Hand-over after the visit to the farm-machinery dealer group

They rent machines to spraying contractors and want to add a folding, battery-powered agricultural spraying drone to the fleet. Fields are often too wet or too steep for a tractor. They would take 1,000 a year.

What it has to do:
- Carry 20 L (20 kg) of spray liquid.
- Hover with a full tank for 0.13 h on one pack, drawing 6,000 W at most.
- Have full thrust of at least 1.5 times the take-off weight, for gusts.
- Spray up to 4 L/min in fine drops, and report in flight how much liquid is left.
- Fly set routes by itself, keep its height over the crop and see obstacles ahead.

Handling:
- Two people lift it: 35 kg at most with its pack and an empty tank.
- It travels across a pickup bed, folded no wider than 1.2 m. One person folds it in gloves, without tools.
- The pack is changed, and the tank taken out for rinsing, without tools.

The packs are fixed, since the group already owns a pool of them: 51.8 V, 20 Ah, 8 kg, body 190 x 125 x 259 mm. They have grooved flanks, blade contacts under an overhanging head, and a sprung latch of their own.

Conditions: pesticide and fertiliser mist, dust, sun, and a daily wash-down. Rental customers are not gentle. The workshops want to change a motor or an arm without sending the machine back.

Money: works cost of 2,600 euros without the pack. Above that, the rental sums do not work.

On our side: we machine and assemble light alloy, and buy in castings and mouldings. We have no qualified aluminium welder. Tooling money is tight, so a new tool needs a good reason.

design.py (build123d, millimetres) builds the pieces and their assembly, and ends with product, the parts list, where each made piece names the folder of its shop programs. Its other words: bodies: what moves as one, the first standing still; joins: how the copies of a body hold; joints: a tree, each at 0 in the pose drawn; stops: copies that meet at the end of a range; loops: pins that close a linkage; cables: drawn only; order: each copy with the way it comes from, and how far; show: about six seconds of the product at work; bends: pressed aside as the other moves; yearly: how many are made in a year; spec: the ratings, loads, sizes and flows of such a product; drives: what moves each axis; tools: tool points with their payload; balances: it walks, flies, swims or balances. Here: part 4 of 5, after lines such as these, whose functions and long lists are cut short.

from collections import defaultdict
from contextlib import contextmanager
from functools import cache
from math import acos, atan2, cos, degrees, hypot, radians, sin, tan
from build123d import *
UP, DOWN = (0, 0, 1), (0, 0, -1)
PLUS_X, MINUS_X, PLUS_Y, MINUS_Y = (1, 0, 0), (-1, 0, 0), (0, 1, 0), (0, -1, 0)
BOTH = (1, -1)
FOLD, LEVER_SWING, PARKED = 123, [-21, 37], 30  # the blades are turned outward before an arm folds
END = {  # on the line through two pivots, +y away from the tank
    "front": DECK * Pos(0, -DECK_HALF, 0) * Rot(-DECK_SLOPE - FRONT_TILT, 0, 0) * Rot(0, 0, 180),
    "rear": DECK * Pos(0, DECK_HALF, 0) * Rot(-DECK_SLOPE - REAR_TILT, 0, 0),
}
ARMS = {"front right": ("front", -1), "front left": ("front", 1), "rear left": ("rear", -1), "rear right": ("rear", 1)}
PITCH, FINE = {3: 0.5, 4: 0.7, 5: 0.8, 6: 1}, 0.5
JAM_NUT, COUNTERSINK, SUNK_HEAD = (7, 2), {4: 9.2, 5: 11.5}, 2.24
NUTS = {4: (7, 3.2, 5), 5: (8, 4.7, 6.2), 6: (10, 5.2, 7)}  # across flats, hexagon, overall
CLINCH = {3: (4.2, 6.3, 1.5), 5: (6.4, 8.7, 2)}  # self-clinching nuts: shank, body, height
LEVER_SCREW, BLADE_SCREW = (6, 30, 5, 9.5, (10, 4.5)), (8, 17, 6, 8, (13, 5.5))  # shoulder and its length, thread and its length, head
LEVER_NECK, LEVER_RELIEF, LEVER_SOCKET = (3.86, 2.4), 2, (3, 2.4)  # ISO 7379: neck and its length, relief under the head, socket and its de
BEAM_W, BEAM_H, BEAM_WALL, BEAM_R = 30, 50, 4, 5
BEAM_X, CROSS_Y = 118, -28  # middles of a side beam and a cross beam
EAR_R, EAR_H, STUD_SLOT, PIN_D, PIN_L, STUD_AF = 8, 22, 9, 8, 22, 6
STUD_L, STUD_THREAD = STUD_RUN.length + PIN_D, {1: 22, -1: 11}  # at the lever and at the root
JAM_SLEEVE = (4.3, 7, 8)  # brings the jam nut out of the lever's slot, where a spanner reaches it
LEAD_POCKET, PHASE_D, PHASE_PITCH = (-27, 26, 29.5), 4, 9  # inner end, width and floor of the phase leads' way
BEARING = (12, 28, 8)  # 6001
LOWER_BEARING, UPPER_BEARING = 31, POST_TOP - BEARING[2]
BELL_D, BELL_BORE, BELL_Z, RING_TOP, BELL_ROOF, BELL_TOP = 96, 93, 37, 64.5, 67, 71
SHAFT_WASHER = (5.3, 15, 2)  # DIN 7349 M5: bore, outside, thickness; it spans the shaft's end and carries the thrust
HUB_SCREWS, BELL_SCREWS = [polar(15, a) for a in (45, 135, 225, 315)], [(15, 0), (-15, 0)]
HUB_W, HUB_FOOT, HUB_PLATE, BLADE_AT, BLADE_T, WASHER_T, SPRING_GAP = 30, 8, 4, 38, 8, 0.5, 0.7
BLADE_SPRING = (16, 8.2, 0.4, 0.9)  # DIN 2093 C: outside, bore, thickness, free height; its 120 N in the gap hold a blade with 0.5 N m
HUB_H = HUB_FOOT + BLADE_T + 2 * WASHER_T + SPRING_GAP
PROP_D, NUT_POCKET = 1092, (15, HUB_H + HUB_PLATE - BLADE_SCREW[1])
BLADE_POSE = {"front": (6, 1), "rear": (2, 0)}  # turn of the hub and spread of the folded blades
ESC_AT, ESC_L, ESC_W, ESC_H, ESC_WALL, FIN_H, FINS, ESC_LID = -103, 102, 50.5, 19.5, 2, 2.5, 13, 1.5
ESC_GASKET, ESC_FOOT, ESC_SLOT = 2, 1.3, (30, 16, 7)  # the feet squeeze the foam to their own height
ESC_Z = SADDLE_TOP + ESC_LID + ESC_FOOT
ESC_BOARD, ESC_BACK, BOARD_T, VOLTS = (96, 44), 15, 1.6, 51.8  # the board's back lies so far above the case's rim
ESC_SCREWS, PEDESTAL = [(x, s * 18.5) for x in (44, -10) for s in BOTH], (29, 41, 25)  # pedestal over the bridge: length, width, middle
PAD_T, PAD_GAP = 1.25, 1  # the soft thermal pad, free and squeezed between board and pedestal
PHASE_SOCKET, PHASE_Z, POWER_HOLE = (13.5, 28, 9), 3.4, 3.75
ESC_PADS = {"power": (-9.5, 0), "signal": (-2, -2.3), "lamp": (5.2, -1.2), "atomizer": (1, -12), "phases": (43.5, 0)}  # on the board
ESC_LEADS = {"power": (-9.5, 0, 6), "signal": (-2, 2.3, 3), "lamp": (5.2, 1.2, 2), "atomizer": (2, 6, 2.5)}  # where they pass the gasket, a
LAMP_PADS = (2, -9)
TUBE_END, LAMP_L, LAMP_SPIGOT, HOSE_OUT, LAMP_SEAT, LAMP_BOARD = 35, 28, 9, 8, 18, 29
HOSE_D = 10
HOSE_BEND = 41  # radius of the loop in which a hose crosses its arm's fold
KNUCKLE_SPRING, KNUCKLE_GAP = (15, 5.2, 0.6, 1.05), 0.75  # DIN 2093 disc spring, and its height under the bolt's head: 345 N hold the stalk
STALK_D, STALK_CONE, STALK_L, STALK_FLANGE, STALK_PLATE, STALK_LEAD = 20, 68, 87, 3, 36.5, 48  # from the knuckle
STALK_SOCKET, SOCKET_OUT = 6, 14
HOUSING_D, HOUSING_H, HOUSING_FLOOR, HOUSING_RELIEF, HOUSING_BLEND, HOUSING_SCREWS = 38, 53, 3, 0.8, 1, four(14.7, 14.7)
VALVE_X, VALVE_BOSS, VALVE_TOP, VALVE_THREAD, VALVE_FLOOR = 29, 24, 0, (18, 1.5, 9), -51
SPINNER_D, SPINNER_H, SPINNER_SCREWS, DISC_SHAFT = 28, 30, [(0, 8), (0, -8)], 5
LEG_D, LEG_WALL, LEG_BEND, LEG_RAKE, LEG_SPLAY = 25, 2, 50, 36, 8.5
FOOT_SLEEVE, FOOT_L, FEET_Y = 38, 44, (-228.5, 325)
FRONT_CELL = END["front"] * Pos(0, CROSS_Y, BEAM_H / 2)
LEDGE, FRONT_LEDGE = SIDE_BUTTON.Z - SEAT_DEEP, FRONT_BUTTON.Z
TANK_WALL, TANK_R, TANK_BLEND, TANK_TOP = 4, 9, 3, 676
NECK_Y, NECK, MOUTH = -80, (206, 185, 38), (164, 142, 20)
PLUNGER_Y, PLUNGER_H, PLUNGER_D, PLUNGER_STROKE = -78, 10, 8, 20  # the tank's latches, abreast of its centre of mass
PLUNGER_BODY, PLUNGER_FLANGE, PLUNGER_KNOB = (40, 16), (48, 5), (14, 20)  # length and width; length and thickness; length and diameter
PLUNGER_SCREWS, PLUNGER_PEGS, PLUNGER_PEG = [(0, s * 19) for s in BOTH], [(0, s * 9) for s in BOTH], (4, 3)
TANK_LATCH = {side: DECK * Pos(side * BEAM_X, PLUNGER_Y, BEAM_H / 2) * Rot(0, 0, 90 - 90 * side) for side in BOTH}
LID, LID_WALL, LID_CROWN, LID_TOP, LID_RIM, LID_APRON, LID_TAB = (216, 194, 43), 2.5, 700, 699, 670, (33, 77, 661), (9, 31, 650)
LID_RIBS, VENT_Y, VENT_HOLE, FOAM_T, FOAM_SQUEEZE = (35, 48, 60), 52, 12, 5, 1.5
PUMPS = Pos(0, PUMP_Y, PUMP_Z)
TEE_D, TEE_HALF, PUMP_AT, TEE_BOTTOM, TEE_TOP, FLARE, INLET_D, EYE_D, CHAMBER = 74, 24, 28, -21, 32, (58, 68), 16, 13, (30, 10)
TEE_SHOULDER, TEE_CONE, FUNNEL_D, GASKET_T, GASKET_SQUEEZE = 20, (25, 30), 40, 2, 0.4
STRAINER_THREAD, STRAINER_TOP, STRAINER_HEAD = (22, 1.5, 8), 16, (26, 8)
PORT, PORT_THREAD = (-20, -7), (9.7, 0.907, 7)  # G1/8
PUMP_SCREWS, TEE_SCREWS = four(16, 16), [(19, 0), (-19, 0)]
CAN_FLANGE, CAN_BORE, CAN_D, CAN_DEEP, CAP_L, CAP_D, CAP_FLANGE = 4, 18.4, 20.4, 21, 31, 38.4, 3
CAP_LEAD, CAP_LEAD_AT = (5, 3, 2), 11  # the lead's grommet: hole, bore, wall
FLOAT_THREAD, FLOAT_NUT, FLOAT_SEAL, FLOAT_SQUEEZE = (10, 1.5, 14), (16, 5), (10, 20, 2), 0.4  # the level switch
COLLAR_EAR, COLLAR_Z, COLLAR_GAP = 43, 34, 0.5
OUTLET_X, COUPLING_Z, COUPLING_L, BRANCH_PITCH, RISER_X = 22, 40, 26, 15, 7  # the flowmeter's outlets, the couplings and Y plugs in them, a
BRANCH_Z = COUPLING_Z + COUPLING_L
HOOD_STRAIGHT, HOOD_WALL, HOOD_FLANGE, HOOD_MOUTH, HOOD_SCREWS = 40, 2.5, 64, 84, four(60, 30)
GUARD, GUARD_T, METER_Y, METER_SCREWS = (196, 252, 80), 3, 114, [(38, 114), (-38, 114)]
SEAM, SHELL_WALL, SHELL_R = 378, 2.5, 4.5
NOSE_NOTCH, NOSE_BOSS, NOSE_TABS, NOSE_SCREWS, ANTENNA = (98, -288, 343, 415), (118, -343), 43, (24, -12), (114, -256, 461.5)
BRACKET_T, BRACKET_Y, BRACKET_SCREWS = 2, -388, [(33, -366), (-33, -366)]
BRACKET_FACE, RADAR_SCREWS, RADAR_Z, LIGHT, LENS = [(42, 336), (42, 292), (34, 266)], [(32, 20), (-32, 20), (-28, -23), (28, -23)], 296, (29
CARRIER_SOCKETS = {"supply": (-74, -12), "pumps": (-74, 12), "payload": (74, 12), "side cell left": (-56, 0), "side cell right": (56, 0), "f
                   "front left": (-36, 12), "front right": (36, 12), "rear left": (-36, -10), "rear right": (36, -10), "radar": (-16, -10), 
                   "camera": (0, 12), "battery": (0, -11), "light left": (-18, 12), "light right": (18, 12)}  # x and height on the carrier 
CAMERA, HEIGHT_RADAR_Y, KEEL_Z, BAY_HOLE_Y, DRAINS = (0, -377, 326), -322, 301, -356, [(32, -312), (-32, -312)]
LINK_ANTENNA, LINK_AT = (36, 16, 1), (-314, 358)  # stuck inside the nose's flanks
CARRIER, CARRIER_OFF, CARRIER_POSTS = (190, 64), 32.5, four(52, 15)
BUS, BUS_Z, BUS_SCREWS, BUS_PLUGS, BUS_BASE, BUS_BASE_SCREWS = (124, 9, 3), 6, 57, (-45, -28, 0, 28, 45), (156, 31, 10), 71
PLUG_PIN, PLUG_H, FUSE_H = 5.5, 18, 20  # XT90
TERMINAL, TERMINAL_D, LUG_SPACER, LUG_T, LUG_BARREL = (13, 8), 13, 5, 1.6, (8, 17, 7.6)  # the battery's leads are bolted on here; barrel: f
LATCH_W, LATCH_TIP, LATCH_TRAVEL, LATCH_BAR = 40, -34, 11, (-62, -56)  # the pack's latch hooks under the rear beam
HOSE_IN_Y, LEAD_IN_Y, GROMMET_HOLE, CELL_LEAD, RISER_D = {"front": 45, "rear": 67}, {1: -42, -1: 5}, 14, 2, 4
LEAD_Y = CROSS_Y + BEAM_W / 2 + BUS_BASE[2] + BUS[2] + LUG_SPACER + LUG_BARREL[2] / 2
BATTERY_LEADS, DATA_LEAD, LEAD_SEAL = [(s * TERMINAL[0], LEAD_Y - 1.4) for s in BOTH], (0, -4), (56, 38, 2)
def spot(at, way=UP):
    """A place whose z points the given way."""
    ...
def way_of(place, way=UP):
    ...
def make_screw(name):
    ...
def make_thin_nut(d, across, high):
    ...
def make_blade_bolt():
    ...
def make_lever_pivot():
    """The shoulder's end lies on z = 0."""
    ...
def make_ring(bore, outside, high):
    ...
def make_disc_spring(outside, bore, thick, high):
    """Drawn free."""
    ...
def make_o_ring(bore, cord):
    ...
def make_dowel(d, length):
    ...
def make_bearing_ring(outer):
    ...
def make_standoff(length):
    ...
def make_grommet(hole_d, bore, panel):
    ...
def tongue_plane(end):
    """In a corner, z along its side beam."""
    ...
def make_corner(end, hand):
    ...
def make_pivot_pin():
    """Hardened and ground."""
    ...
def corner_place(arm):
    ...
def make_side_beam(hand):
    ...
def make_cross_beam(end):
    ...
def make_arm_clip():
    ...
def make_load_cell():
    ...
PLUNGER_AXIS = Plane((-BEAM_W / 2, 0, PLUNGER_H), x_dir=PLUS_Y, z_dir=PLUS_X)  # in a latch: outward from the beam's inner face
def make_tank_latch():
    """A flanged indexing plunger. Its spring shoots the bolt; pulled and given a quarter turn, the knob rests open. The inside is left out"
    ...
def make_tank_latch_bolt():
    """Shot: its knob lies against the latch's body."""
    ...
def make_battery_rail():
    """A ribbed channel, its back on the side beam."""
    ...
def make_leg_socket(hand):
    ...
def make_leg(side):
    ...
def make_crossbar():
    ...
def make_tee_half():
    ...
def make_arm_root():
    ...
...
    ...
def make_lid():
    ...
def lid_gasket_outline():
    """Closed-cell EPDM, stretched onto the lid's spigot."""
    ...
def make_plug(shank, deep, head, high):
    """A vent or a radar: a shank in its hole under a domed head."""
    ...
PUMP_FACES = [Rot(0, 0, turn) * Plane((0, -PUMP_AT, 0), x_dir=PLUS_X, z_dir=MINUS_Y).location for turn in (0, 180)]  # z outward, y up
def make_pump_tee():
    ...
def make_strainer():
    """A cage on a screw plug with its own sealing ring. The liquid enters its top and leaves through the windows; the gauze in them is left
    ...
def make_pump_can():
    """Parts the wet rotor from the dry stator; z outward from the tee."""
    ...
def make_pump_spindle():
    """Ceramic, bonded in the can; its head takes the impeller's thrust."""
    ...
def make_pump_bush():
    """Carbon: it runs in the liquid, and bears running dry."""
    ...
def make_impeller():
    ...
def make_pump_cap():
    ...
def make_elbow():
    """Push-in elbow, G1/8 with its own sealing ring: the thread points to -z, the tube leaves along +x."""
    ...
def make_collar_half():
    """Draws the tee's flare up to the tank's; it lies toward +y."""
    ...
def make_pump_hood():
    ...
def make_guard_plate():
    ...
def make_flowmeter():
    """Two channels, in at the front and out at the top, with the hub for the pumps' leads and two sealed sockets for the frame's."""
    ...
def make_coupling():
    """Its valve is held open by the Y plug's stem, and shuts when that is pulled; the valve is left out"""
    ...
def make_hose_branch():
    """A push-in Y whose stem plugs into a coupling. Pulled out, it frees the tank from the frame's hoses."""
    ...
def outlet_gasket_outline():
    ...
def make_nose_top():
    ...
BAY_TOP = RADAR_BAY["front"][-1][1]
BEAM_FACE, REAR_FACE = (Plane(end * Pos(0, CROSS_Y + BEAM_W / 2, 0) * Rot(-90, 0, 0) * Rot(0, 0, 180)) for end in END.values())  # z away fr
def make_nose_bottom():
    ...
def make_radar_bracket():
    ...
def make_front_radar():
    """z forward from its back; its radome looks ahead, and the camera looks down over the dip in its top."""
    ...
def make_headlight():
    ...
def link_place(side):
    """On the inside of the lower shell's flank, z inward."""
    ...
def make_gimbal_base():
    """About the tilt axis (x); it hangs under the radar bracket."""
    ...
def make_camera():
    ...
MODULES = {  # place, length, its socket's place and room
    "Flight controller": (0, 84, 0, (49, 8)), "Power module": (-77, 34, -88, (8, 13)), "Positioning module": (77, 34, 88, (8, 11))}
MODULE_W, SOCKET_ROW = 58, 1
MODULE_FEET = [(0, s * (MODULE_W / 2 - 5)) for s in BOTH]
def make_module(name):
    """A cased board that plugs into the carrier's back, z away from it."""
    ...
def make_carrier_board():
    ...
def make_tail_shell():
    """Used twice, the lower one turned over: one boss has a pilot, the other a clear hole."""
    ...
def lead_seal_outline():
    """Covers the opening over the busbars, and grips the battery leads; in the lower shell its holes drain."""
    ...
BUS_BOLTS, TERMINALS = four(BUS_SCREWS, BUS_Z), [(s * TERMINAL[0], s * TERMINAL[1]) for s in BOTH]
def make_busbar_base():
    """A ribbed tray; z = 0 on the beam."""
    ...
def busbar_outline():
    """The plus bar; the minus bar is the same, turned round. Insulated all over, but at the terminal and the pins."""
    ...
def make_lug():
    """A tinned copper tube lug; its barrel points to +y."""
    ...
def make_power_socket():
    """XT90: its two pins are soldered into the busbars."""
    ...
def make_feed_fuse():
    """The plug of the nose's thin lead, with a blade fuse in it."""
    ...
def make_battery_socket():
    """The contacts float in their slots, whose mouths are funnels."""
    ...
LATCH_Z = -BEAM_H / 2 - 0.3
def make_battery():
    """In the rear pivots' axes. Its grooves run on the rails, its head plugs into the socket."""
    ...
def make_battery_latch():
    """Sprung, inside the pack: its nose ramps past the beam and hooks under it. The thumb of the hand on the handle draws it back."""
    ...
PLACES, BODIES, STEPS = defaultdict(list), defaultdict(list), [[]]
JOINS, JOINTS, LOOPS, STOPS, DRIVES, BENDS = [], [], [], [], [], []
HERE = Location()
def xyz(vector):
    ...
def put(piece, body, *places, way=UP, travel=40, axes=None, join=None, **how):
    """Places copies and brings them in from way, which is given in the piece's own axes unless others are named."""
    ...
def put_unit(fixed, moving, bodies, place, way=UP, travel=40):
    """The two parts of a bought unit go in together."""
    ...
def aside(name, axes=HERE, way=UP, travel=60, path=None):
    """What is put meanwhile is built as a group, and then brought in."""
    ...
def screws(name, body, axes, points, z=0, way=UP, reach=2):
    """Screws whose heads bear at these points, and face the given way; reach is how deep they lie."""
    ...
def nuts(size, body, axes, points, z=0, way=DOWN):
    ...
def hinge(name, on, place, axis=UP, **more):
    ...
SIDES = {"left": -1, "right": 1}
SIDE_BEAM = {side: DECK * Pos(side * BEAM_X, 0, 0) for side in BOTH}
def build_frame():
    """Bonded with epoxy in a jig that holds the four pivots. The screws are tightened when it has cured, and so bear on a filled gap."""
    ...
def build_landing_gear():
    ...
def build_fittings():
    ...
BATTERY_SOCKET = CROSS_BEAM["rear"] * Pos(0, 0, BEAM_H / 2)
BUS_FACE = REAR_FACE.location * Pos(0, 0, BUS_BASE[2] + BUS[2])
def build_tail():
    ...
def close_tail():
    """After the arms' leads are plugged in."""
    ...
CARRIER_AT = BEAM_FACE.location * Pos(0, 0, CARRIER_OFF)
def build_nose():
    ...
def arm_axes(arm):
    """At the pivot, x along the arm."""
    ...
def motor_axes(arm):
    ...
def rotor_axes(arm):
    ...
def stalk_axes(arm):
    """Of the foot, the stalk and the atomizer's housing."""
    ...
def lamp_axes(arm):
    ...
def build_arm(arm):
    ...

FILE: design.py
def build_propeller(arm):
    end, hand = ARMS[arm]
    rotor, spread, hub = f"rotor {arm}", BLADE_POSE[end][1], rotor_axes(arm) * Pos(0, 0, BELL_TOP)
    with aside(f"propeller {arm}", hub):
        put("Propeller hub", rotor, hub)
        put("Blade washer", rotor, *(hub * Pos(x, y, HUB_FOOT) for x, y in BLADE_BOLTS))
        for s, name in zip(BOTH, "ab"):
            place = hub * Pos(s * BLADE_AT, 0, HUB_FOOT + WASHER_T + BLADE_T / 2) * Rot(0, 0, 90 - s * spread)
            blade = put(f"Blade {'anticlockwise' if hand > 0 else 'clockwise'}", f"blade {name} {arm}", place)
            washer = put("Blade washer", rotor, hub * Pos(s * BLADE_AT, 0, HUB_H - SPRING_GAP - WASHER_T))
            put("Disc spring", rotor, hub * Pos(s * BLADE_AT, 0, HUB_H - SPRING_GAP))
            hinge(f"blade {name} {arm}", rotor, place, (0, 0, -s), range=[-spread - FOLD_OVER, 180 - spread + FOLD_OVER], holds_by=[washer, blade])
        put("Hub plate", rotor, hub * Pos(0, 0, HUB_H))
        put("Blade bolt", rotor, *(hub * Pos(x, y, HUB_H + HUB_PLATE) for x, y in BLADE_BOLTS), travel=30)
        nuts(6, rotor, hub, BLADE_BOLTS, NUT_POCKET[1])
    screws("Cap screw with thread lock M4x30", rotor, hub, HUB_SCREWS, HUB_H + HUB_PLATE)


GUARD_AT = PUMPS * Pos(0, 0, TEE_BOTTOM)  # the plate's upper face
METER = GUARD_AT * Pos(0, METER_Y, 0)
ELBOWS = {s: PUMPS * Plane((s * TEE_HALF, s * PORT[0], PORT[1]), x_dir=PLUS_Y, z_dir=(s, 0, 0)).location for s in BOTH}


def build_pump(name, face):
    with aside(f"whole {name}", face):
        can = put("Pump can", "tank", face)
        put("O-ring", "tank", face * Pos(0, 0, 0.575), way=DOWN, travel=12)
        with aside(f"{name} rotor", face, DOWN):
            impeller = put("Impeller", name, face)
            put("Pump bush", name, face, way=DOWN, join=(impeller, "press"))
            magnet = put("Pump magnet", name, face * Pos(0, 0, 4.5), join=(impeller, "glue"))
        put("Pump spindle", "tank", face, way=DOWN, join=(can, "glue"))
        stator = put("Pump stator", "tank", face * Pos(0, 0, CAN_FLANGE), join=(can, "glue"))
        cap = put("Pump cap", "tank", face * Pos(0, 0, CAN_FLANGE))
        put("Pump lead grommet", "tank", face * spot((0, -CAP_LEAD_AT, CAN_FLANGE + CAP_L), DOWN), way=DOWN, travel=8, join=(cap, "snap"))
    screws("Tapping screw 2.9x16", "tank", face, PUMP_SCREWS, CAN_FLANGE + CAP_FLANGE)
    hinge(name, "tank", face)
    DRIVES.append({"joint": name, "by": [stator, magnet], "rated": 0.03, "peak": 0.06, "speed": 72000, "brake": False})


def build_tank():
    tank = put("Tank", "tank", HERE)
    with aside("level switch", path=[FLOAT_WAY * -45, (0, 0, 500)]):  # through the mouth
        put("Level switch", "tank", FLOAT_PLACE * Pos(0, 0, FLOAT_SQUEEZE - FLOAT_SEAL[2] - TANK_WALL))
        put("Level switch washer", "tank", FLOAT_PLACE * Pos(0, 0, FLOAT_SQUEEZE / 2 - FLOAT_SEAL[2] - TANK_WALL))
    put("Level switch nut", "tank", FLOAT_PLACE, travel=15)
    with aside("pump unit", way=DOWN):
        put("Pump tee", "tank", PUMPS)
        for name, face in zip(("front pump", "rear pump"), PUMP_FACES):
            build_pump(name, PUMPS * face)
        put("Elbow", "tank", *ELBOWS.values(), travel=10)
        put("Guard plate", "tank", GUARD_AT * Pos(0, 0, -GUARD_T), way=DOWN)
        screws("Tapping screw 3.5x13", "tank", GUARD_AT, TEE_SCREWS, -GUARD_T, DOWN)
        put("Pump hood", "tank", GUARD_AT, travel=60)
        meter = put("Flowmeter", "tank", METER)
        screws("Button screw M3x6", "tank", GUARD_AT, HOOD_SCREWS + METER_SCREWS, HOOD_WALL)
        put("Strainer", "tank", GUARD_AT, way=DOWN, travel=45)
        put("Outlet gasket", "tank", PUMPS * Pos(0, 0, TEE_TOP - GASKET_SQUEEZE / 2))
        for s in BOTH:  # in push-in collets
            coupling = put("Shut-off coupling", "tank", METER * Pos(s * OUTLET_X, 0, COUPLING_Z), travel=20, join=(meter, "press"))
            put("Hose branch", "tank", METER * Pos(s * OUTLET_X, 0, BRANCH_Z), travel=20, join=(coupling, "press"))
    for turn in (0, 180):
        put("Collar half", "tank", PUMPS * Rot(0, 0, turn), way=PLUS_Y)
    screws("Cap screw M4x16", "tank", PUMPS, [(s * COLLAR_EAR, -5, COLLAR_Z) for s in BOTH], way=MINUS_Y)
    nuts(4, "tank", PUMPS, [(s * COLLAR_EAR, 5, COLLAR_Z) for s in BOTH], way=PLUS_Y)
    with aside("whole lid"):
        lid = put("Lid", "tank", Pos(0, NECK_Y, 0), join=(tank, "snap"))
        put("Lid gasket", "tank", Pos(0, NECK_Y, TANK_TOP - FOAM_SQUEEZE / 2), way=DOWN, join=(lid, "press"))  # stretched on
        put("Vent", "tank", Pos(0, NECK_Y + VENT_Y, LID_TOP - 1), travel=10, join=(lid, "press"))


def latch_tank():
    """The latches are screwed on first, and rest open while the tank is lowered in."""
    bolts, drawn = {}, {}
    for name, side in SIDES.items():
        joint, place = f"tank latch {name}", TANK_LATCH[side]
        latch, bolt = put_unit("Tank latch", "Tank latch bolt", ("frame", joint), place)
        screws("Button screw with thread lock M4x10", "frame", place, PLUNGER_SCREWS, PLUNGER_FLANGE[1])
        JOINTS.append({"name": joint, "type": "slide", "on": "frame", "moves": joint, "at": xyz((place * PLUNGER_AXIS.location).position),
                       "axis": xyz(way_of(place, PLUS_X)), "range": [0, PLUNGER_STROKE], "holds_by": [bolt, latch]})
        bolts[bolt], drawn[joint] = xyz(way_of(place, PLUS_X) * PLUNGER_STROKE), PLUNGER_STROKE
    with aside("whole tank", travel=450):
        build_tank()
    STEPS[-1][-1]["aside"] = bolts
    JOINTS.insert(0, {"name": "tank", "type": "slide", "on": "frame", "moves": "tank", "at": [0, NECK_Y, round(LEDGE, 2)], "axis": list(UP), "range": [0, 450],
                      "comes_out": True, "holds_by": [bolt, "Tank-1"],
                      "after": {"battery latch": LATCH_TRAVEL, "battery": 300, **drawn}})  # and after its hoses and leads are unplugged


def build_battery():
    rear, back = END["rear"], way_of(END["rear"], MINUS_Y)
    pack, latch = put_unit("Battery", "Battery latch", ("battery", "battery latch"), rear, travel=300)
    STEPS[-1][-1]["aside"] = {latch: xyz(back * LATCH_TRAVEL)}
    JOINTS.append({"name": "battery", "type": "slide", "on": "frame", "moves": "battery", "at": xyz(BATTERY_SOCKET.position), "axis": xyz(way_of(rear)),
                   "range": [0, 300], "comes_out": True, "after": {"battery latch": LATCH_TRAVEL}, "holds_by": [latch, "Cross beam rear-1"]})
    JOINTS.append({"name": "battery latch", "type": "slide", "on": "battery", "moves": "battery latch", "at": xyz((rear * Pos(0, LATCH_BAR[1], LATCH_Z)).position),
                   "axis": xyz(back), "range": [0, LATCH_TRAVEL], "holds_by": [latch, pack]})


def build_drone():
    build_frame()
    build_landing_gear()
    build_fittings()
    build_tail()
    for arm in ARMS:
        build_arm(arm)
    close_tail()
    build_nose()
    latch_tank()
    for arm in ARMS:
        build_propeller(arm)
    build_battery()


build_drone()


# 51.8 V, 116 A hovering and 260 A peak: battery (switch, fuse, protection) > socket > two 8 AWG leads on bolted lugs > busbars > five XT90 sockets.
#   Four 2 x 12 AWG leads (29 A hovering, 65 A peak) feed the arms' controller boards. Each pair is drawn as one round cable, without its plug
#   Three 12 AWG leads plug each motor into its controller: 44 A hovering, 76 A at full thrust, 109 A at peak torque.
#   Each controller measures its current and temperature, and holds its phases to 110 A and its supply to 65 A.
#   Each controller board feeds its atomizer (2 A fuse, driver in the motor), and makes 12 V for its gate drivers and its arm's lamp.
#   A fifth lead, with a 10 A fuse in its plug, feeds the carrier board: one 3 A fuse for the two pumps (drivers in the motors), another for the power module,
#   which a diode and a capacitor keep alive while the pumps' fuse blows.
# 12 V, 2 A from the power module, through resettable fuses: radars, camera, headlights (switched by a transistor), flowmeter.
# 5 V, 2 A from the power module: flight controller, positioning module and its antennas; through resettable fuses, load cells and level switch.
# A four-core signal lead to each arm carries throttle, report and atomizer speed; a resistor in its ground keeps the motor's return current out of it.
# The radars and the battery (charge, current, temperature) talk over CAN.
# The radio, with two antennas in the nose's flanks, disarms the motors; the battery's switch cuts all rails.
# Liquid: sump > strainer > tee > two pumps (5 L/min each, about 7.5 at full power) > flowmeter > shut-off couplings > two Y plugs > four hoses > anti-drip valves > discs.
# The hoses are polyether PU tube 10 x 6.5, sold for bends down to R 27. Each lies unclamped from its beam's grommet to the lamp cap, and bows out in the corner's throat as the arm folds.
CABLES = []
WIRE, HOSE = "black rubber", "#eeece2 plastic"


def via(body, axes, *points, flip=(1, 1, 1)):
    return [(body, (axes * Pos(*(f * value for f, value in zip(flip, point)))).position) for point in points]


def cable(d, finish, corners):
    """Laid straight from corner to corner, with bends of 3.5 diameters where there is room. A corner may name its own radius; one on no body is a free bend."""
    radii, corners = [own[0] if own else 3.5 * d for _, _, *own in corners], [corner[:2] for corner in corners]
    ways = [(q - p).normalized() for (_, p), (_, q) in zip(corners, corners[1:])]
    wanted = [0, *(r * tan(radians(a.get_angle(b)) / 2) for r, a, b in zip(radii[1:], ways, ways[1:])), 0]
    room = [1, *(min(1, 0.98 * (q - p).length / (wanted[k] + wanted[k + 1] + 0.01)) for k, ((_, p), (_, q)) in enumerate(zip(corners, corners[1:]))), 1]
    through = []
    for k, (body, corner) in enumerate(corners):
        reach = wanted[k] * min(room[k], room[k + 1])
        for point, way in ([(corner - ways[k - 1] * reach, ways[k - 1])] if k else []) + ([(corner + ways[k] * reach, ways[k])] if k < len(ways) else []):
            if body and (not through or (point - Vector(*through[-1][1])).length > 1.5):
                through.append([body, [round(value, 2) for value in point], xyz(way)])
    CABLES.append({"d": d, "finish": finish, "through": through})


def in_corner(arm, *points):
    return via("frame", corner_place(arm), *points, flip=(ARMS[arm][1], 1, 1))


def in_tongue(arm, x, z, *distances):
    """Along the side beam, so far from the corner's pivots; x is outward."""
    beam = tongue_plane(ARMS[arm][0])
    return in_corner(arm, *(tuple(beam.from_local_coords((x, z, distance))) for distance in distances))


def in_arm(arm, *points):
    return via(f"arm {arm}", arm_axes(arm), *points, flip=(1, ARMS[arm][1], 1))


def at_motor(arm, *points):
    return via(f"arm {arm}", motor_axes(arm), *points, flip=(1, ARMS[arm][1], 1))


def to_carrier(socket, *before):
    """Through the nose, and square onto a socket of the carrier board."""
    x, y = CARRIER_SOCKETS[socket]
    return [*via("frame", CARRIER_AT, *before), *via("frame", CARRIER_AT, (x, y, 42), (x, y, BOARD_T))]


def from_beam(side, socket, x, z):
    """Out of a side beam's front end, round the carrier board's edge."""
    arm = "front right" if side > 0 else "front left"
    return [*in_tongue(arm, x, z, 130, 0), *to_carrier(socket, (side * (BEAM_X + x - 4), z, 42))]


def hose_loop(arm):
    """From the passage's inner wall, freely past the pivot pin, to the lever's side of the cross screw: folded, it is one half circle across corner and root."""
    passage_end, (_, free) = in_corner(arm, (-71, -11, -3 if ARMS[arm][0] == "front" else -1.5), (15, -21, -4))
    sleeve, beyond_screw = in_arm(arm, (41, 9, -4), (110, 9, -4))
    return [(*passage_end, HOSE_BEND), (None, free), (*sleeve, HOSE_BEND), beyond_screw]


def lay_arm(arm):
    end, hand = ARMS[arm]
    side, front = SIDES[arm.split()[1]], end == "front"
    rear_corner = f"rear {arm.split()[1]}"
    _, stalk, housing = stalk_axes(arm)
    board, tail = ESC_Z + ESC_BACK - BOARD_T, END["rear"]

    def to_board(name, level):
        """Up from that level in the tube, through the gasket, to a pad or plug of the controller board, which hangs face down."""
        (x, y, _), (pad_x, pad_y) = ESC_LEADS[name], ESC_PADS[name]
        jog = [(x, y, board - 9.7), (pad_x, -pad_y, board - 3.2)] if (x, y) != (pad_x, -pad_y) else []
        return via(f"arm {arm}", motor_axes(arm) * Pos(ESC_AT, 0, 0), (x, y, level), *jog, (pad_x, -pad_y, board))

    plug = side * (BUS_PLUGS[3] if front else BUS_PLUGS[4])
    power = via("frame", tail, (plug, PLUG_H, 0), (plug, 44 if front else 41, 6 if front else 0))
    if front:
        power += [*via("frame", tail, (side * 112, 34, 6)), *in_tongue(rear_corner, -7, 6, 4), *in_tongue(rear_corner, -7.5, -3.5, 45, 130), *in_tongue(arm, -7, 7, 130, 12)]
    else:
        power += via("frame", tail, (side * 98, 26, -2), (side * 128, -2, 4))
    cable(6, WIRE, [*power, *in_corner(arm, (-22, -14, 5), (2, -10, 5)), *in_arm(arm, (90, -8, 5)), *at_motor(arm, (ESC_AT - 60, -2, 3)), *to_board("power", 3)])

    if front:
        signal = [*to_carrier(arm, (side * 112, 10, 42))[::-1], *in_corner(arm, (-62, 1, 10))]
    else:
        signal = [*from_beam(side, arm, 0, 6)[::-1], *via("frame", SIDE_BEAM[side], (-side * 7, -60, 14), (-side * 7, 100, 14)), *in_tongue(arm, 0, 9, 130, 8)]
    cable(3, WIRE, [*signal, *in_corner(arm, (-20, -6, 10.5), (3, -6, 10.5)), *in_arm(arm, (90, -5, 11)),
                    *at_motor(arm, (ESC_AT - 60, 6 * hand, 11)), *to_board("signal", 9)])

    y, ahead, lane = HOSE_IN_Y[end], -1 if front else 1, -5 if front else 4
    hose = via("tank", METER, *((OUTLET_X, ahead * BRANCH_PITCH / 2, BRANCH_Z + z) for z in (11, 62)), flip=(side, 1, 1))
    hose += via("tank", HERE, (100, 36, 280) if front else (108, 66, 280), flip=(side, 1, 1))
    hose += via("frame", SIDE_BEAM[side], (0, y, -62), (0, y, -19), (0, y, 10), (0, y + 36 * ahead, 10))
    hose += [*in_tongue(arm, -2, lane, 128), *in_tongue(arm, -5, lane, 100), *hose_loop(arm)]
    hose += at_motor(arm, (ESC_AT + 20, 0, -9), (-20, 0, 12), (TUBE_END + HOSE_OUT, 0, 12))
    hose += at_motor(arm, (TUBE_END + HOSE_OUT, 0, -45)) if front else at_motor(arm, (TUBE_END + HOSE_OUT, 0, -45), (30, -36, -70))
    cable(HOSE_D, HOSE, [*hose, *via(f"stalk {arm}", housing, (VALVE_X, 0, 36), (VALVE_X, 0, 8))])

    for _, y in PHASE_PADS:
        cable(PHASE_D, WIRE, at_motor(arm, (ESC_AT + ESC_L / 2 - 9, y, ESC_Z + PHASE_Z), (LEAD_POCKET[0] - 8.5, y, ESC_Z + PHASE_Z)))
    cable(2, WIRE, [*to_board("lamp", 10)[::-1], *at_motor(arm, (ESC_AT + 50, 10, 4)), *via(f"arm {arm}", lamp_axes(arm), (*LAMP_PADS, -40), (*LAMP_PADS, LAMP_SEAT - BOARD_T))])
    lead = [*to_board("atomizer", 6)[::-1], *at_motor(arm, (ESC_AT + 50, 8 * hand, -6), (10, 6, -6), (TUBE_END + 2.8, 2, -6), (TUBE_END + 2.8, 2, -44))]
    lead += at_motor(arm, (26, -20 * hand, -62)) if front else [*at_motor(arm, (26, 24, -50)), *via(f"stalk {arm}", stalk, (-20 * hand, -15, -14))]
    cable(2.5, WIRE, [*lead, *via(f"stalk {arm}", stalk, (0, -SOCKET_OUT, 24 - STALK_LEAD), (0, -SOCKET_OUT, 12 - STALK_LEAD))])  # atomizer
    pigtail = via(f"stalk {arm}", stalk, (0, 3 - STALK_D / 2, -STALK_LEAD), (0, 2, -STALK_LEAD))
    cable(2.5, WIRE, [*pigtail, *via(f"stalk {arm}", housing, (0, 0, SPINNER_H + HOUSING_FLOOR - HOUSING_H))])


def lay_body():
    for s, (x, y) in zip(BOTH, TERMINALS):
        lug = via("frame", BUS_FACE, (x, y + LUG_BARREL[0] + 2, LUG_SPACER + LUG_BARREL[2] / 2))
        cable(6, "red plastic" if s > 0 else WIRE, [*via("frame", END["rear"], (-x, CROSS_Y + 13, 42), (-x, LEAD_Y, 42)), *lug])
        name = "right" if s > 0 else "left"
        cell = via("frame", SIDE_BEAM[s], (0, -15, 34.5), (0, LEAD_IN_Y[1], 34.5), (0, LEAD_IN_Y[1], 12), (s * 6, -70, 11))
        cable(CELL_LEAD, WIRE, [*cell, *from_beam(s, f"side cell {name}", 5, 7)])
        cable(HOSE_D, HOSE, via("tank", ELBOWS[s], (6, 0, 13), (32, 0, 13)) + via("tank", METER, (OUTLET_X * s, -32, 14), (OUTLET_X * s, 0, 14)))
        riser = [*via("tank", METER, (RISER_X * s, 0, COUPLING_Z + 6), (RISER_X * s, 0, 104)), *via("tank", HERE, (80 * s, 28, 262), (103 * s, 20, 300), (110 * s, 14, 350))]
        cable(RISER_D, WIRE, [*riser, *via("frame", SIDE_BEAM[s], (0, LEAD_IN_Y[-1], -45), (0, LEAD_IN_Y[-1], -4), (s * 8, -30, 3)), *from_beam(s, "payload" if s > 0 else "pumps", 8, 3)])
        light = via("frame", HERE, (s * LIGHT[0], BRACKET_Y + BRACKET_T + 7, LIGHT[1]), (s * LIGHT[0], -370, LIGHT[1]), (s * 10, -354, LIGHT[1] - 2))
        cable(1.5, WIRE, [*light, *through_bay(s * 2.2, 1.5), *to_carrier(f"light {name}")])
        cable(2, WIRE, [*via("frame", HERE, (s * ANTENNA[0], ANTENNA[1], ANTENNA[2] - 30), (s * ANTENNA[0], ANTENNA[1], 421)), *to_positioning(s)])
        coax = via("frame", CARRIER_AT, (s * 100, -38, 24), (s * 30, -38, -10), (s * 30, -MODULE_W / 2, -10))
        cable(1.2, WIRE, [*via("frame", link_place(s), (0, 0, LINK_ANTENNA[2]), (0, 0, 10)), *coax])
    feed = via("frame", END["rear"], (0, PLUG_H + FUSE_H, 0), (0, 56, 0), (-48, 42, -13), (-112, 30, -4))
    cable(4, WIRE, [*feed, *in_tongue("rear left", -8, -1, 4), *in_tongue("rear left", -1, -4.5, 50), *in_tongue("rear left", -6, -8.5, 130), *from_beam(-1, "supply", -8, 2)])
    data = via("frame", END["rear"], (0, CROSS_Y + 13, 40), (*DATA_LEAD, 40), (*DATA_LEAD, 19.5), (70, -2, 19), (96, 24, 8), (112, 20, 2))
    cable(2.5, WIRE, [*data, *in_tongue("rear right", -8, -1, 4), *in_tongue("rear right", -1, -4.5, 50), *in_tongue("rear right", -6, -8.5, 130), *from_beam(1, "battery", -8, 2)])
    cable(2, WIRE, [*via("frame", FRONT_CELL, (0, 10, 6), (0, 24, 6)), *via("frame", BEAM_FACE.location, (0, 40, 26), (0, 40, 60)), *to_carrier("front cell")])
    cable(2, WIRE, [*via("frame", HERE, (0, BRACKET_Y, RADAR_Z), (0, -356, RADAR_Z)), *through_bay(0, 2.5), *to_carrier("radar")])
    cable(1.5, WIRE, [*via("frame", HERE, (-13.5, CAMERA[1] + 8, CAMERA[2]), (-13.5, -357, CAMERA[2] - 4)), *through_bay(0, -2), *to_carrier("camera")])
    cable(2, WIRE, [*via("frame", HERE, (0, HEIGHT_RADAR_Y, KEEL_Z + 6), (0, HEIGHT_RADAR_Y, 345)), *to_carrier("height")])
    front, rear = (PUMPS * face * Pos(0, -CAP_LEAD_AT, CAN_FLANGE + 18) for face in PUMP_FACES)
    cable(3, WIRE, [*via("tank", rear, (0, 0, 0), (0, 0, 30)), *via("tank", METER, (4, -20, 8), (4, -9, 8))])
    cable(3, WIRE, [*via("tank", front, (0, 0, 0), (0, 0, 29)), *via("tank", GUARD_AT, (40, -66, 4), (48, -30, 3), (48, 40, 3), (28, 72, 3), (10, 92, 4), (10, METER_Y - 9, 4))])
    cable(2.5, WIRE, [*via("tank", FLOAT_PLACE, (0, 0, 8), (0, 0, 28)), *via("tank", METER, (0, -19, 56), (0, -19, 27), (0, -9, 27))])

def to_positioning(side):
    """From an antenna to the top edge of the positioning module; the far one's lead crosses over the others."""
    x, top = MODULES["Positioning module"][0], MODULE_W / 2
    across = [(side * 96, top + 12, -8)] if side < 0 else []
    return via("frame", CARRIER_AT, *across, (x + 6 * side, top + 12, -8), (x + 6 * side, top, -8))


def through_bay(x, y):
    return via("frame", HERE, (x, BAY_HOLE_Y + y, BAY_TOP - 14), (x, BAY_HOLE_Y + y, BAY_TOP + 20))


lay_body()
for name in ARMS:
    lay_arm(name)

# ================================================================ pieces
ALLOY, SHEET, CAST, STAINLESS = "aluminium 6061-T6", "aluminium 5052-H32", "aluminium A356", "stainless steel 303"
NYLON, ACETAL, EPDM, PPS, DIE_CAST = "PA6-GF30", "acetal (POM)", "rubber EPDM", "PPS-GF40", "aluminium A380"
BLACK, GREY, ANODISED, BLACK_PAINT, BOARD = "#161617 plastic", "#68686b plastic", "#131314 anodised", "#181819 paint", "green plastic"
MADE = [
    (CAST, BLACK_PAINT, ["Corner front right", "Corner front left", "Corner rear left", "Corner rear right", "Arm root", "Lock lever"]),
    (ALLOY, ANODISED, ["Side beam left", "Side beam right", "Cross beam front", "Cross beam rear", "Leg left", "Leg right", "Crossbar", "Motor base", "Motor bell", "Propeller hub"]),
    ("TPU", BLACK, ["Arm clip", "Lever catch"]),
    ("stainless steel 420", "stainless steel", ["Pivot pin"]),
    (ACETAL, BLACK, ["Battery rail", "Atomizer disc", "Pump tee"]),
    (NYLON, BLACK, ["Leg socket left hand", "Leg socket right hand", "Tee half", "Busbar base", "Strap", "Stalk foot", "Stalk", "Atomizer housing", "Pump cap", "Collar half"]),
    (PPS, BLACK, ["Pump can", "Impeller"]),
    ("copper", "#d8601c paint", ["Busbar"]),
    ("ASA", GREY, ["Tail shell", "Nose bottom", "Nose top"]),
    (SHEET, ANODISED, ["Radar bracket", "Controller lid", "Hub plate"]),
    ("FR4", BOARD, ["Carrier board", "Controller board"]),
    (STAINLESS, "stainless steel", ["Cross pin", "Fine cross pin", "Lock stud", "Motor shaft"]),
    (DIE_CAST, BLACK_PAINT, ["Controller case", "Saddle", "Lower saddle"]),
    ("PC", "clear", ["Lamp cap"]),
    ("FR4", "white plastic", ["Lamp board"]),
    ("HDPE", "#f2f2f0 plastic", ["Tank"]),
    ("PP", "#3c3c3e plastic", ["Lid"]),
    ("foam", "black rubber", ["Lid gasket", "Controller gasket"]),
    (EPDM, "black rubber", ["Lead seal", "Outlet gasket"]),
    ("ASA", BLACK, ["Pump hood"]),
    (SHEET, "aluminium", ["Guard plate"]),
]


def thread(male, d, start, end, pitch=None):
    return {"male": male, "d": d, "pitch": pitch or PITCH[d], "from": list(start), "to": list(end)}


def bought(name, material, finish, grams=None, threads=None):
    return {"bought": name, "material": material, "finish": finish, **({"grams": grams} if grams else {}), **({"threads": threads} if threads else {})}


def sunk(d, points, start, end):
    return [thread(False, d, (x, y, start), (x, y, end)) for x, y in points]


def standoff(length):
    return bought(f"hexagon standoff M4 x {length:g}, male and female", "brass", "brass", 9, [thread(True, 4, (0, 0, 0), (0, 0, -7)), *sunk(4, [(0, 0)], length, length - 10)])


def module(name, grams):
    return bought(name, "aluminium", ANODISED, grams, sunk(3, MODULE_FEET, 0, 8))


SPINNER, GIMBAL = "sealed brushless atomizer motor 2830 with driver, 52 V 60 W", "servo gimbal camera, one axis, 12 V 3 W"
LIFT_MOTOR = "frameless outrunner motor 85 x 26, 36 slots, 42 poles, 80 rpm/V, 54 V, 1700 W and 55 A continuous, 110 A peak"
PACK = "14S lithium battery 51.8 V 20 Ah with protection, thermistor, fuse, switch, CAN and sprung latch"
PUMP_MOTOR = "frameless wet-rotor pump motor 33 x 18 with potted stator and driver and sheathed magnet, 12000 rpm, 52 V 40 W"
PLUNGER = "spring-loaded indexing plunger with pegged flange and rest position, stainless pin 8, stroke 20, 8 to 25 N"
SCREW_KINDS = {"Cap": "ISO4762", "Button": "ISO7380", "Countersunk": "ISO10642", "Tapping": "TAPPING"}
PIECES = {
    **{name: {"folder": name.lower().replace(" ", "_"), "material": material, "finish": finish} for material, finish, names in MADE for name in names},
    **{name: {"bought": f"{SCREW_KINDS[name.split()[0]]} {name.split()[-1]}", "finish": "stainless steel" if "stainless" in name else "blackened steel"}
       for name in PLACES if " screw " in name},
    **{f"Nut M{d}": {"bought": f"ISO10511 M{d}", "finish": "blackened steel"} for d in NUTS},
    "Jam nut": {"bought": "ISO4035 M4", "finish": "stainless steel"},
    "Jam sleeve": bought("spacer sleeve 4.3 x 7 x 8", "stainless steel", "stainless steel", 1.5),
    "Lever pivot": bought("shoulder screw 6 x 30, M5, ISO 7379, 12.9", "alloy steel 12.9", "blackened steel", 10.4,
                          [thread(True, LEVER_SCREW[2], (0, 0, -LEVER_NECK[1]), (0, 0, -LEVER_SCREW[3]))]),
    **{f"Clinch nut M{d}": {"bought": f"CLINCH M{d}"} for d in CLINCH},
    **{f"Arm tube {arm}": bought(f"roll-wrapped carbon fibre tube 40 x 36, cut and drilled, {arm}", "carbon fibre", "#101011 plastic", 212) for arm in ARMS},
    "Pivot bush": bought("flanged composite bush 8 x 10 x 7.5, flange 15", "steel", "steel", 2.3),
    "Foot": bought("EPDM landing gear sleeve 38 x 44 for 25 tube", EPDM, "black rubber", 33),
    "Hose branch": bought("plug-in push-in Y 10 mm", "acetal", BLACK, 12),
    "Grommet": bought("rubber grommet 14 x 10 x 4", EPDM, "black rubber", 1),
    "Cell lead grommet": bought("split rubber grommet 14 x 2 x 4", EPDM, "black rubber", 1.8),
    "Riser grommet": bought("split rubber grommet 14 x 4 x 4", EPDM, "black rubber", 1.7),
    "Pump lead grommet": bought("rubber grommet 5 x 3 x 2", EPDM, "black rubber", 0.2),
    "Shut-off coupling": bought("plug-in self-sealing push-in coupling 10 mm", "acetal", BLACK, 8),
    "Load cell": bought("button load cell 20 kg, 5 V", "stainless steel", "stainless steel", 48),
    "Tank latch": bought(PLUNGER, "aluminium", ANODISED, 34),
    "Tank latch bolt": bought(PLUNGER, "stainless steel", "blackened steel", 28),
    "Battery socket": bought("blade battery socket 300 A with floating contacts and CAN", "PA6", BLACK, 70),
    "Power socket": bought("XT90 socket 90 A", "brass", "yellow plastic", 8),
    "Feed fuse": bought("XT90 plug with blade fuse 10 A 80 V", "PA6", "yellow plastic", 10),
    "Battery lug": bought("tinned copper tube lug 10 mm2 for M5", "copper", "zinc steel", 4),
    "Lug spacer": bought("tinned copper spacer 5.3 x 10 x 5", "copper", "zinc steel", 2.5),
    "Phase socket": bought("sealed three-pole bullet socket for boards, 60 A, 120 A peak", "PA6", BLACK, 12),
    "Lead socket": bought("sealed angled three-pole socket 60 V 3 A", "PA6", BLACK, 3),
    "Link antenna": bought("adhesive antenna 2.4 and 5.8 GHz, 36 x 16", "FR4", BLACK, 2),
    "Battery": bought(PACK, "ABS", "#2a2a2c plastic", 7960),
    "Battery latch": bought(PACK, "PA6", BLACK, 40),
    "Standoff 30": standoff(CARRIER_OFF - SHELL_WALL),
    "Standoff 32.5": standoff(CARRIER_OFF),
    "Flight controller": module("flight controller with inertial sensors and radio, 5 V 5 W", 170),
    "Power module": module("power module 60 V to 12 V and 5 V", 90),
    "Positioning module": module("RTK positioning module 5 V 2 W", 60),
    "Front radar": bought("obstacle radar 77 GHz, 12 V 3 W", "PC", BLACK, 90),
    "Height radar": bought("height radar 24 GHz, 12 V 2 W", "PC", BLACK, 30),
    "Headlight": bought("LED headlight 12 V 3 W", "aluminium", "clear", 5),
    "Gimbal base": bought(GIMBAL, "aluminium", ANODISED, 14),
    "Camera": bought(GIMBAL, "aluminium", ANODISED, 9),
    "Antenna": bought("helical GNSS antenna 13 x 30", "ASA", BLACK, 12),
    "Thermal pad": bought("soft adhesive thermal pad 29 x 41 x 1.25, 6 W/mK", "silicone", "grey rubber", 4.4),
    "Bearing outer ring": {"bought": "BEARING 6001"},
    "Bearing inner ring": {"bought": "BEARING 6001"},
    "Shaft spacer": bought("spacer sleeve 12 x 16 x 13", "steel", "steel", 8.8),
    "Shaft washer": bought("heavy washer DIN 7349 M5, 15 x 2, 200 HV", "steel", "zinc steel", 2.4),
    "Stator": bought(LIFT_MOTOR, "steel", "copper", 610),
    "Magnet ring": bought(LIFT_MOTOR, "steel", "steel", 175),
    "Blade clockwise": bought("folding propeller blade 43 inch, clockwise", "carbon-filled nylon", "#1b1b1c plastic", 135),
    "Blade anticlockwise": bought("folding propeller blade 43 inch, anticlockwise", "carbon-filled nylon", "#1b1b1c plastic", 135),
    "Blade washer": bought("nylon washer 8.4 x 24 x 0.5", "PA6", "white plastic", 0.25),
    "Disc spring": {**bought("stainless disc spring DIN 2093 C, 16 x 8.2 x 0.4, 150 N", "stainless spring steel 301", "stainless steel", 0.47), "flexible": True},
    "Blade bolt": bought("propeller bolt, shoulder 8 x 17, M6", "steel", "stainless steel", 13,
                         [thread(True, BLADE_SCREW[2], (0, 0, -BLADE_SCREW[1]), (0, 0, -BLADE_SCREW[1] - BLADE_SCREW[3]))]),
    "Knuckle spring": {**bought("stainless disc spring DIN 2093, 15 x 5.2 x 0.6, 375 N", "stainless spring steel 301", "stainless steel", 0.73), "flexible": True},
    "Atomizer motor": bought(SPINNER, "aluminium", ANODISED, 45, sunk(3, SPINNER_SCREWS, 0, 6)),
    "Atomizer rotor": bought(SPINNER, "stainless steel", "stainless steel", 25, [thread(True, 4, (0, 0, DISC_SEAT - DISC_HUB), (0, 0, DISC_SEAT - DISC_HUB - 5.5))]),
    "Valve": bought("anti-drip valve M18 x 1.5 with push-in inlet 10", "acetal", BLACK, 12, [thread(True, VALVE_THREAD[0], (0, 0, 0), (0, 0, -7), VALVE_THREAD[1])]),
    "Level switch": bought("level switch M10, fitted from inside, 5 V", "PP", BLACK, 12, [thread(True, FLOAT_THREAD[0], (0, 0, 0), (0, 0, FLOAT_THREAD[2]), FLOAT_THREAD[1])]),
    "Level switch washer": bought("FKM washer 10 x 20 x 2", "rubber FKM", "black rubber", 0.9),
    "Level switch nut": {"bought": "ISO4035 M10", "finish": "stainless steel"},
    "Strainer": bought("screw-in strainer cartridge M22 x 1.5, 50 mesh", "PP", "#2c56a8 plastic", 10, [thread(True, STRAINER_THREAD[0], (0, 0, 0), (0, 0, STRAINER_THREAD[2]), STRAINER_THREAD[1])]),
    "Pump spindle": bought("headed alumina pump spindle 4 x 31", "ceramic", "white plastic", 1.8),
    "Pump bush": bought("flanged carbon bush 4 x 6 x 25", "carbon graphite", BLACK, 0.8),
    "Vent": bought("rubber breather plug for a 12 mm hole", EPDM, "black rubber", 2),
    "O-ring": {"bought": "ORING 32x1.5"},
    "Pump magnet": bought(PUMP_MOTOR, "ferrite", BLACK, 14),
    "Pump stator": bought(PUMP_MOTOR, "steel", "copper", 60),
    "Elbow": bought("push-in elbow G1/8 for 10 mm tube", "acetal", BLACK, 10, [thread(True, PORT_THREAD[0], (0, 0, 0), (0, 0, -5.5), PORT_THREAD[1])]),
    "Flowmeter": bought("two-channel electromagnetic flowmeter 12 V 1 W", "PP", BLACK, 110),
}
for name, end, pitch in (("Cross pin", 1, PITCH[4]), ("Fine cross pin", -1, FINE)):
    PIECES[name]["threads"] = [thread(False, 4, (-PIN_D / 2, 0, 0), (PIN_D / 2, 0, 0), pitch)]
    PIECES["Lock stud"].setdefault("threads", []).append(thread(True, 4, (0, 0, end * STUD_L / 2), (0, 0, end * (STUD_L / 2 - STUD_THREAD[end])), pitch))

OPEN_BLADES = {f"blade {name} {arm}": 90 - BLADE_POSE[end][1] for arm, (end, _) in ARMS.items() for name in "ab"}
SPRAYING = {**{f"rotor {arm}": (1440 - PARKED) * hand for arm, (_, hand) in ARMS.items()}, **{f"disc {arm}": 2160 for arm in ARMS}, "front pump": 2160, "rear pump": 2160}

if __name__ == "__main__":
    assembly = Compound(children=[
        *[place * make_corner("front", -1) for place in PLACES["Corner front right"]],  # Corner front right
        *[place * make_corner("front", 1) for place in PLACES["Corner front left"]],  # Corner front left
        *[place * make_corner("rear", -1) for place in PLACES["Corner rear left"]],  # Corner rear left
        *[place * make_corner("rear", 1) for place in PLACES["Corner rear right"]],  # Corner rear right
        *[place * make_side_beam(-1) for place in PLACES["Side beam left"]],  # Side beam left
        *[place * make_side_beam(1) for place in PLACES["Side beam right"]],  # Side beam right
        *[place * make_cross_beam("front") for place in PLACES["Cross beam front"]],  # Cross beam front
        *[place * make_cross_beam("rear") for place in PLACES["Cross beam rear"]],  # Cross beam rear
        *[place * make_arm_clip() for place in PLACES["Arm clip"]],  # Arm clip
        *[place * make_pivot_pin() for place in PLACES["Pivot pin"]],  # Pivot pin
        *[place * make_battery_rail() for place in PLACES["Battery rail"]],  # Battery rail
        *[place * make_leg(-1) for place in PLACES["Leg left"]],  # Leg left
        *[place * make_leg(1) for place in PLACES["Leg right"]],  # Leg right
        *[place * make_leg_socket(-1) for place in PLACES["Leg socket left hand"]],  # Leg socket left hand
        *[place * make_leg_socket(1) for place in PLACES["Leg socket right hand"]],  # Leg socket right hand
        *[place * make_crossbar() for place in PLACES["Crossbar"]],  # Crossbar
        *[place * make_tee_half() for place in PLACES["Tee half"]],  # Tee half
        *[place * make_busbar_base() for place in PLACES["Busbar base"]],  # Busbar base
        *[place * make_plate(busbar_outline, BUS[2]) for place in PLACES["Busbar"]],  # Busbar
        *[place * make_tail_shell() for place in PLACES["Tail shell"]],  # Tail shell
        *[place * make_nose_bottom() for place in PLACES["Nose bottom"]],  # Nose bottom
        *[place * make_nose_top() for place in PLACES["Nose top"]],  # Nose top
        *[place * make_radar_bracket() for place in PLACES["Radar bracket"]],  # Radar bracket
        *[place * make_carrier_board() for place in PLACES["Carrier board"]],  # Carrier board
        *[place * make_arm_root() for place in PLACES["Arm root"]],  # Arm root
        *[place * make_lock_lever() for place in PLACES["Lock lever"]],  # Lock lever
        *[place * make_cross_pin(PITCH[4]) for place in PLACES["Cross pin"]],  # Cross pin
        *[place * make_cross_pin(FINE) for place in PLACES["Fine cross pin"]],  # Fine cross pin
        *[place * make_lock_stud() for place in PLACES["Lock stud"]],  # Lock stud
        *[place * make_lever_catch() for place in PLACES["Lever catch"]],  # Lever catch
        *[place * make_saddle() for place in PLACES["Saddle"]],  # Saddle
        *[place * make_lower_saddle() for place in PLACES["Lower saddle"]],  # Lower saddle
        *[place * make_strap() for place in PLACES["Strap"]],  # Strap
        *[place * make_esc_case() for place in PLACES["Controller case"]],  # Controller case
        *[place * make_plate(esc_lid_outline, ESC_LID) for place in PLACES["Controller lid"]],  # Controller lid
        *[place * make_plate(esc_gasket_outline, ESC_GASKET) for place in PLACES["Controller gasket"]],  # Controller gasket
        *[place * make_controller_board() for place in PLACES["Controller board"]],  # Controller board
        *[place * make_lamp_cap() for place in PLACES["Lamp cap"]],  # Lamp cap
        *[place * make_lamp_board() for place in PLACES["Lamp board"]],  # Lamp board
        *[place * make_motor_base() for place in PLACES["Motor base"]],  # Motor base
        *[place * make_motor_bell() for place in PLACES["Motor bell"]],  # Motor bell
        *[place * make_motor_shaft() for place in PLACES["Motor shaft"]],  # Motor shaft
        *[place * make_propeller_hub() for place in PLACES["Propeller hub"]],  # Propeller hub
        *[place * make_hub_plate() for place in PLACES["Hub plate"]],  # Hub plate
        *[place * make_stalk_foot() for place in PLACES["Stalk foot"]],  # Stalk foot
        *[place * make_stalk() for place in PLACES["Stalk"]],  # Stalk
        *[place * make_atomizer_housing() for place in PLACES["Atomizer housing"]],  # Atomizer housing
        *[place * make_atomizer_disc() for place in PLACES["Atomizer disc"]],  # Atomizer disc
        *[place * make_tank() for place in PLACES["Tank"]],  # Tank
        *[place * make_lid() for place in PLACES["Lid"]],  # Lid
        *[place * make_plate(lid_gasket_outline, FOAM_T) for place in PLACES["Lid gasket"]],  # Lid gasket
        *[place * make_plate(lead_seal_outline, LEAD_SEAL[2]) for place in PLACES["Lead seal"]],  # Lead seal
        *[place * make_plate(outlet_gasket_outline, GASKET_T) for place in PLACES["Outlet gasket"]],  # Outlet gasket
        *[place * make_pump_tee() for place in PLACES["Pump tee"]],  # Pump tee
        *[place * make_pump_can() for place in PLACES["Pump can"]],  # Pump can
        *[place * make_impeller() for place in PLACES["Impeller"]],  # Impeller
        *[place * make_pump_cap() for place in PLACES["Pump cap"]],  # Pump cap
        *[place * make_collar_half() for place in PLACES["Collar half"]],  # Collar half
        *[place * make_pump_hood() for place in PLACES["Pump hood"]],  # Pump hood
        *[place * make_guard_plate() for place in PLACES["Guard plate"]],  # Guard plate
        *[place * make_arm_tube(mount_roll("front right")) for place in PLACES["Arm tube front right"]],  # Arm tube front right
        *[place * make_arm_tube(mount_roll("front left")) for place in PLACES["Arm tube front left"]],  # Arm tube front left
        *[place * make_arm_tube(mount_roll("rear left")) for place in PLACES["Arm tube rear left"]],  # Arm tube rear left
        *[place * make_arm_tube(mount_roll("rear right")) for place in PLACES["Arm tube rear right"]],  # Arm tube rear right
        *[place * make_pivot_bush() for place in PLACES["Pivot bush"]],  # Pivot bush
        *[place * make_ring(0.97 * LEG_D, FOOT_SLEEVE, FOOT_L) for place in PLACES["Foot"]],  # Foot
        *[place * make_hose_branch() for place in PLACES["Hose branch"]],  # Hose branch
        *[place * make_coupling() for place in PLACES["Shut-off coupling"]],  # Shut-off coupling
        *[place * make_strainer() for place in PLACES["Strainer"]],  # Strainer
        *[place * make_grommet(GROMMET_HOLE, HOSE_D, BEAM_WALL) for place in PLACES["Grommet"]],  # Grommet
        *[place * make_grommet(GROMMET_HOLE, CELL_LEAD, BEAM_WALL) for place in PLACES["Cell lead grommet"]],  # Cell lead grommet
        *[place * make_grommet(GROMMET_HOLE, RISER_D, BEAM_WALL) for place in PLACES["Riser grommet"]],  # Riser grommet
        *[place * make_grommet(*CAP_LEAD) for place in PLACES["Pump lead grommet"]],  # Pump lead grommet
        *[place * make_load_cell() for place in PLACES["Load cell"]],  # Load cell
        *[place * make_tank_latch() for place in PLACES["Tank latch"]],  # Tank latch
        *[place * make_tank_latch_bolt() for place in PLACES["Tank latch bolt"]],  # Tank latch bolt
        *[place * make_battery_socket() for place in PLACES["Battery socket"]],  # Battery socket
        *[place * make_power_socket() for place in PLACES["Power socket"]],  # Power socket
        *[place * make_feed_fuse() for place in PLACES["Feed fuse"]],  # Feed fuse
        *[place * make_lug() for place in PLACES["Battery lug"]],  # Battery lug
        *[place * make_ring(5.3, 10, LUG_SPACER) for place in PLACES["Lug spacer"]],  # Lug spacer
        *[place * make_phase_socket() for place in PLACES["Phase socket"]],  # Phase socket
        *[place * make_stalk_socket() for place in PLACES["Lead socket"]],  # Lead socket
        *[place * make_battery() for place in PLACES["Battery"]],  # Battery
        *[place * make_battery_latch() for place in PLACES["Battery latch"]],  # Battery latch
        *[place * make_standoff(CARRIER_OFF - SHELL_WALL) for place in PLACES["Standoff 30"]],  # Standoff 30
        *[place * make_standoff(CARRIER_OFF) for place in PLACES["Standoff 32.5"]],  # Standoff 32.5
        *[place * make_module("Flight controller") for place in PLACES["Flight controller"]],  # Flight controller
        *[place * make_module("Power module") for place in PLACES["Power module"]],  # Power module
        *[place * make_module("Positioning module") for place in PLACES["Positioning module"]],  # Positioning module
        *[place * make_front_radar() for place in PLACES["Front radar"]],  # Front radar
        *[place * make_plug(9.9, 6, 40, 8) for place in PLACES["Height radar"]],  # Height radar
        *[place * make_headlight() for place in PLACES["Headlight"]],  # Headlight
        *[place * make_gimbal_base() for place in PLACES["Gimbal base"]],  # Gimbal base
        *[place * make_camera() for place in PLACES["Camera"]],  # Camera
        *[place * make_dowel(13, 30) for place in PLACES["Antenna"]],  # Antenna
        *[place * make_block(*LINK_ANTENNA) for place in PLACES["Link antenna"]],  # Link antenna
        *[place * make_block(*PEDESTAL[:2], PAD_T) for place in PLACES["Thermal pad"]],  # Thermal pad
        *[place * make_bearing_ring(True) for place in PLACES["Bearing outer ring"]],  # Bearing outer ring
        *[place * make_bearing_ring(False) for place in PLACES["Bearing inner ring"]],  # Bearing inner ring
        *[place * make_ring(12.1, 16, UPPER_BEARING - LOWER_BEARING - BEARING[2]) for place in PLACES["Shaft spacer"]],  # Shaft spacer
        *[place * make_ring(*SHAFT_WASHER) for place in PLACES["Shaft washer"]],  # Shaft washer
        *[place * make_stator() for place in PLACES["Stator"]],  # Stator
        *[place * make_magnet_ring() for place in PLACES["Magnet ring"]],  # Magnet ring
        *[place * make_blade(-1) for place in PLACES["Blade clockwise"]],  # Blade clockwise
        *[place * make_blade(1) for place in PLACES["Blade anticlockwise"]],  # Blade anticlockwise
        *[place * make_ring(8.4, 24, WASHER_T) for place in PLACES["Blade washer"]],  # Blade washer
        *[place * make_disc_spring(*BLADE_SPRING) for place in PLACES["Disc spring"]],  # Disc spring
        *[place * make_blade_bolt() for place in PLACES["Blade bolt"]],  # Blade bolt
        *[place * make_lever_pivot() for place in PLACES["Lever pivot"]],  # Lever pivot
        *[place * make_disc_spring(*KNUCKLE_SPRING) for place in PLACES["Knuckle spring"]],  # Knuckle spring
        *[place * make_atomizer_motor() for place in PLACES["Atomizer motor"]],  # Atomizer motor
        *[place * make_atomizer_rotor() for place in PLACES["Atomizer rotor"]],  # Atomizer rotor
        *[place * make_valve() for place in PLACES["Valve"]],  # Valve
        *[place * make_level_switch() for place in PLACES["Level switch"]],  # Level switch
        *[place * make_ring(*FLOAT_SEAL) for place in PLACES["Level switch washer"]],  # Level switch washer
        *[place * make_thin_nut(FLOAT_THREAD[0], *FLOAT_NUT) for place in PLACES["Level switch nut"]],  # Level switch nut
        *[place * make_plug(VENT_HOLE + 0.5, 6, 18, 3) for place in PLACES["Vent"]],  # Vent
        *[place * make_o_ring(32, 1.5) for place in PLACES["O-ring"]],  # O-ring
        *[place * make_pump_spindle() for place in PLACES["Pump spindle"]],  # Pump spindle
        *[place * make_pump_bush() for place in PLACES["Pump bush"]],  # Pump bush
        *[place * make_ring(9.05, 17.6, 15) for place in PLACES["Pump magnet"]],  # Pump magnet
        *[place * make_ring(CAN_D + 0.35, 33, 18) for place in PLACES["Pump stator"]],  # Pump stator
        *[place * make_thin_nut(4, *JAM_NUT) for place in PLACES["Jam nut"]],  # Jam nut
        *[place * make_ring(*JAM_SLEEVE) for place in PLACES["Jam sleeve"]],  # Jam sleeve
        *[place * make_elbow() for place in PLACES["Elbow"]],  # Elbow
        *[place * make_flowmeter() for place in PLACES["Flowmeter"]],  # Flowmeter
        *[place * make_screw("ISO7380 M3x6") for place in PLACES["Button screw M3x6"]],  # Button screw M3x6
        *[place * make_screw("ISO7380 M3x8") for place in PLACES["Button screw M3x8"]],  # Button screw M3x8
        *[place * make_screw("ISO7380 M3x10") for place in PLACES["Button screw in stainless M3x10"]],  # Button screw in stainless M3x10
        *[place * make_screw("ISO7380 M4x10") for place in PLACES["Button screw M4x10"]],  # Button screw M4x10
        *[place * make_screw("ISO7380 M4x8") for place in PLACES["Button screw M4x8"]],  # Button screw M4x8
        *[place * make_screw("ISO7380 M5x16") for place in PLACES["Button screw M5x16"]],  # Button screw M5x16
        *[place * make_screw("ISO7380 M4x10") for place in PLACES["Button screw with thread lock M4x10"]],  # Button screw with thread lock M4x10
        *[place * make_screw("ISO7380 M5x12") for place in PLACES["Button screw with thread lock M5x12"]],  # Button screw with thread lock M5x12
        *[place * make_screw("ISO4762 M4x16") for place in PLACES["Cap screw M4x16"]],  # Cap screw M4x16
        *[place * make_screw("ISO4762 M4x20") for place in PLACES["Cap screw M4x20"]],  # Cap screw M4x20
        *[place * make_screw("ISO4762 M4x30") for place in PLACES["Cap screw M4x30"]],  # Cap screw M4x30
        *[place * make_screw("ISO4762 M4x35") for place in PLACES["Cap screw M4x35"]],  # Cap screw M4x35
        *[place * make_screw("ISO4762 M5x20") for place in PLACES["Cap screw M5x20"]],  # Cap screw M5x20
        *[place * make_screw("ISO4762 M4x30") for place in PLACES["Cap screw with thread lock M4x30"]],  # Cap screw with thread lock M4x30
        *[place * make_screw("ISO4762 M4x45") for place in PLACES["Cap screw with thread lock M4x45"]],  # Cap screw with thread lock M4x45
        *[place * make_screw("ISO10642 M4x8") for place in PLACES["Countersunk screw with thread lock M4x8"]],  # Countersunk screw with thread lock M4x8
        *[place * make_screw("ISO10642 M4x50") for place in PLACES["Countersunk screw with thread lock M4x50"]],  # Countersunk screw with thread lock M4x50
        *[place * make_screw("ISO10642 M5x12") for place in PLACES["Countersunk screw with thread lock M5x12"]],  # Countersunk screw with thread lock M5x12
        *[place * make_screw("TAPPING 2.9x16") for place in PLACES["Tapping screw 2.9x16"]],  # Tapping screw 2.9x16
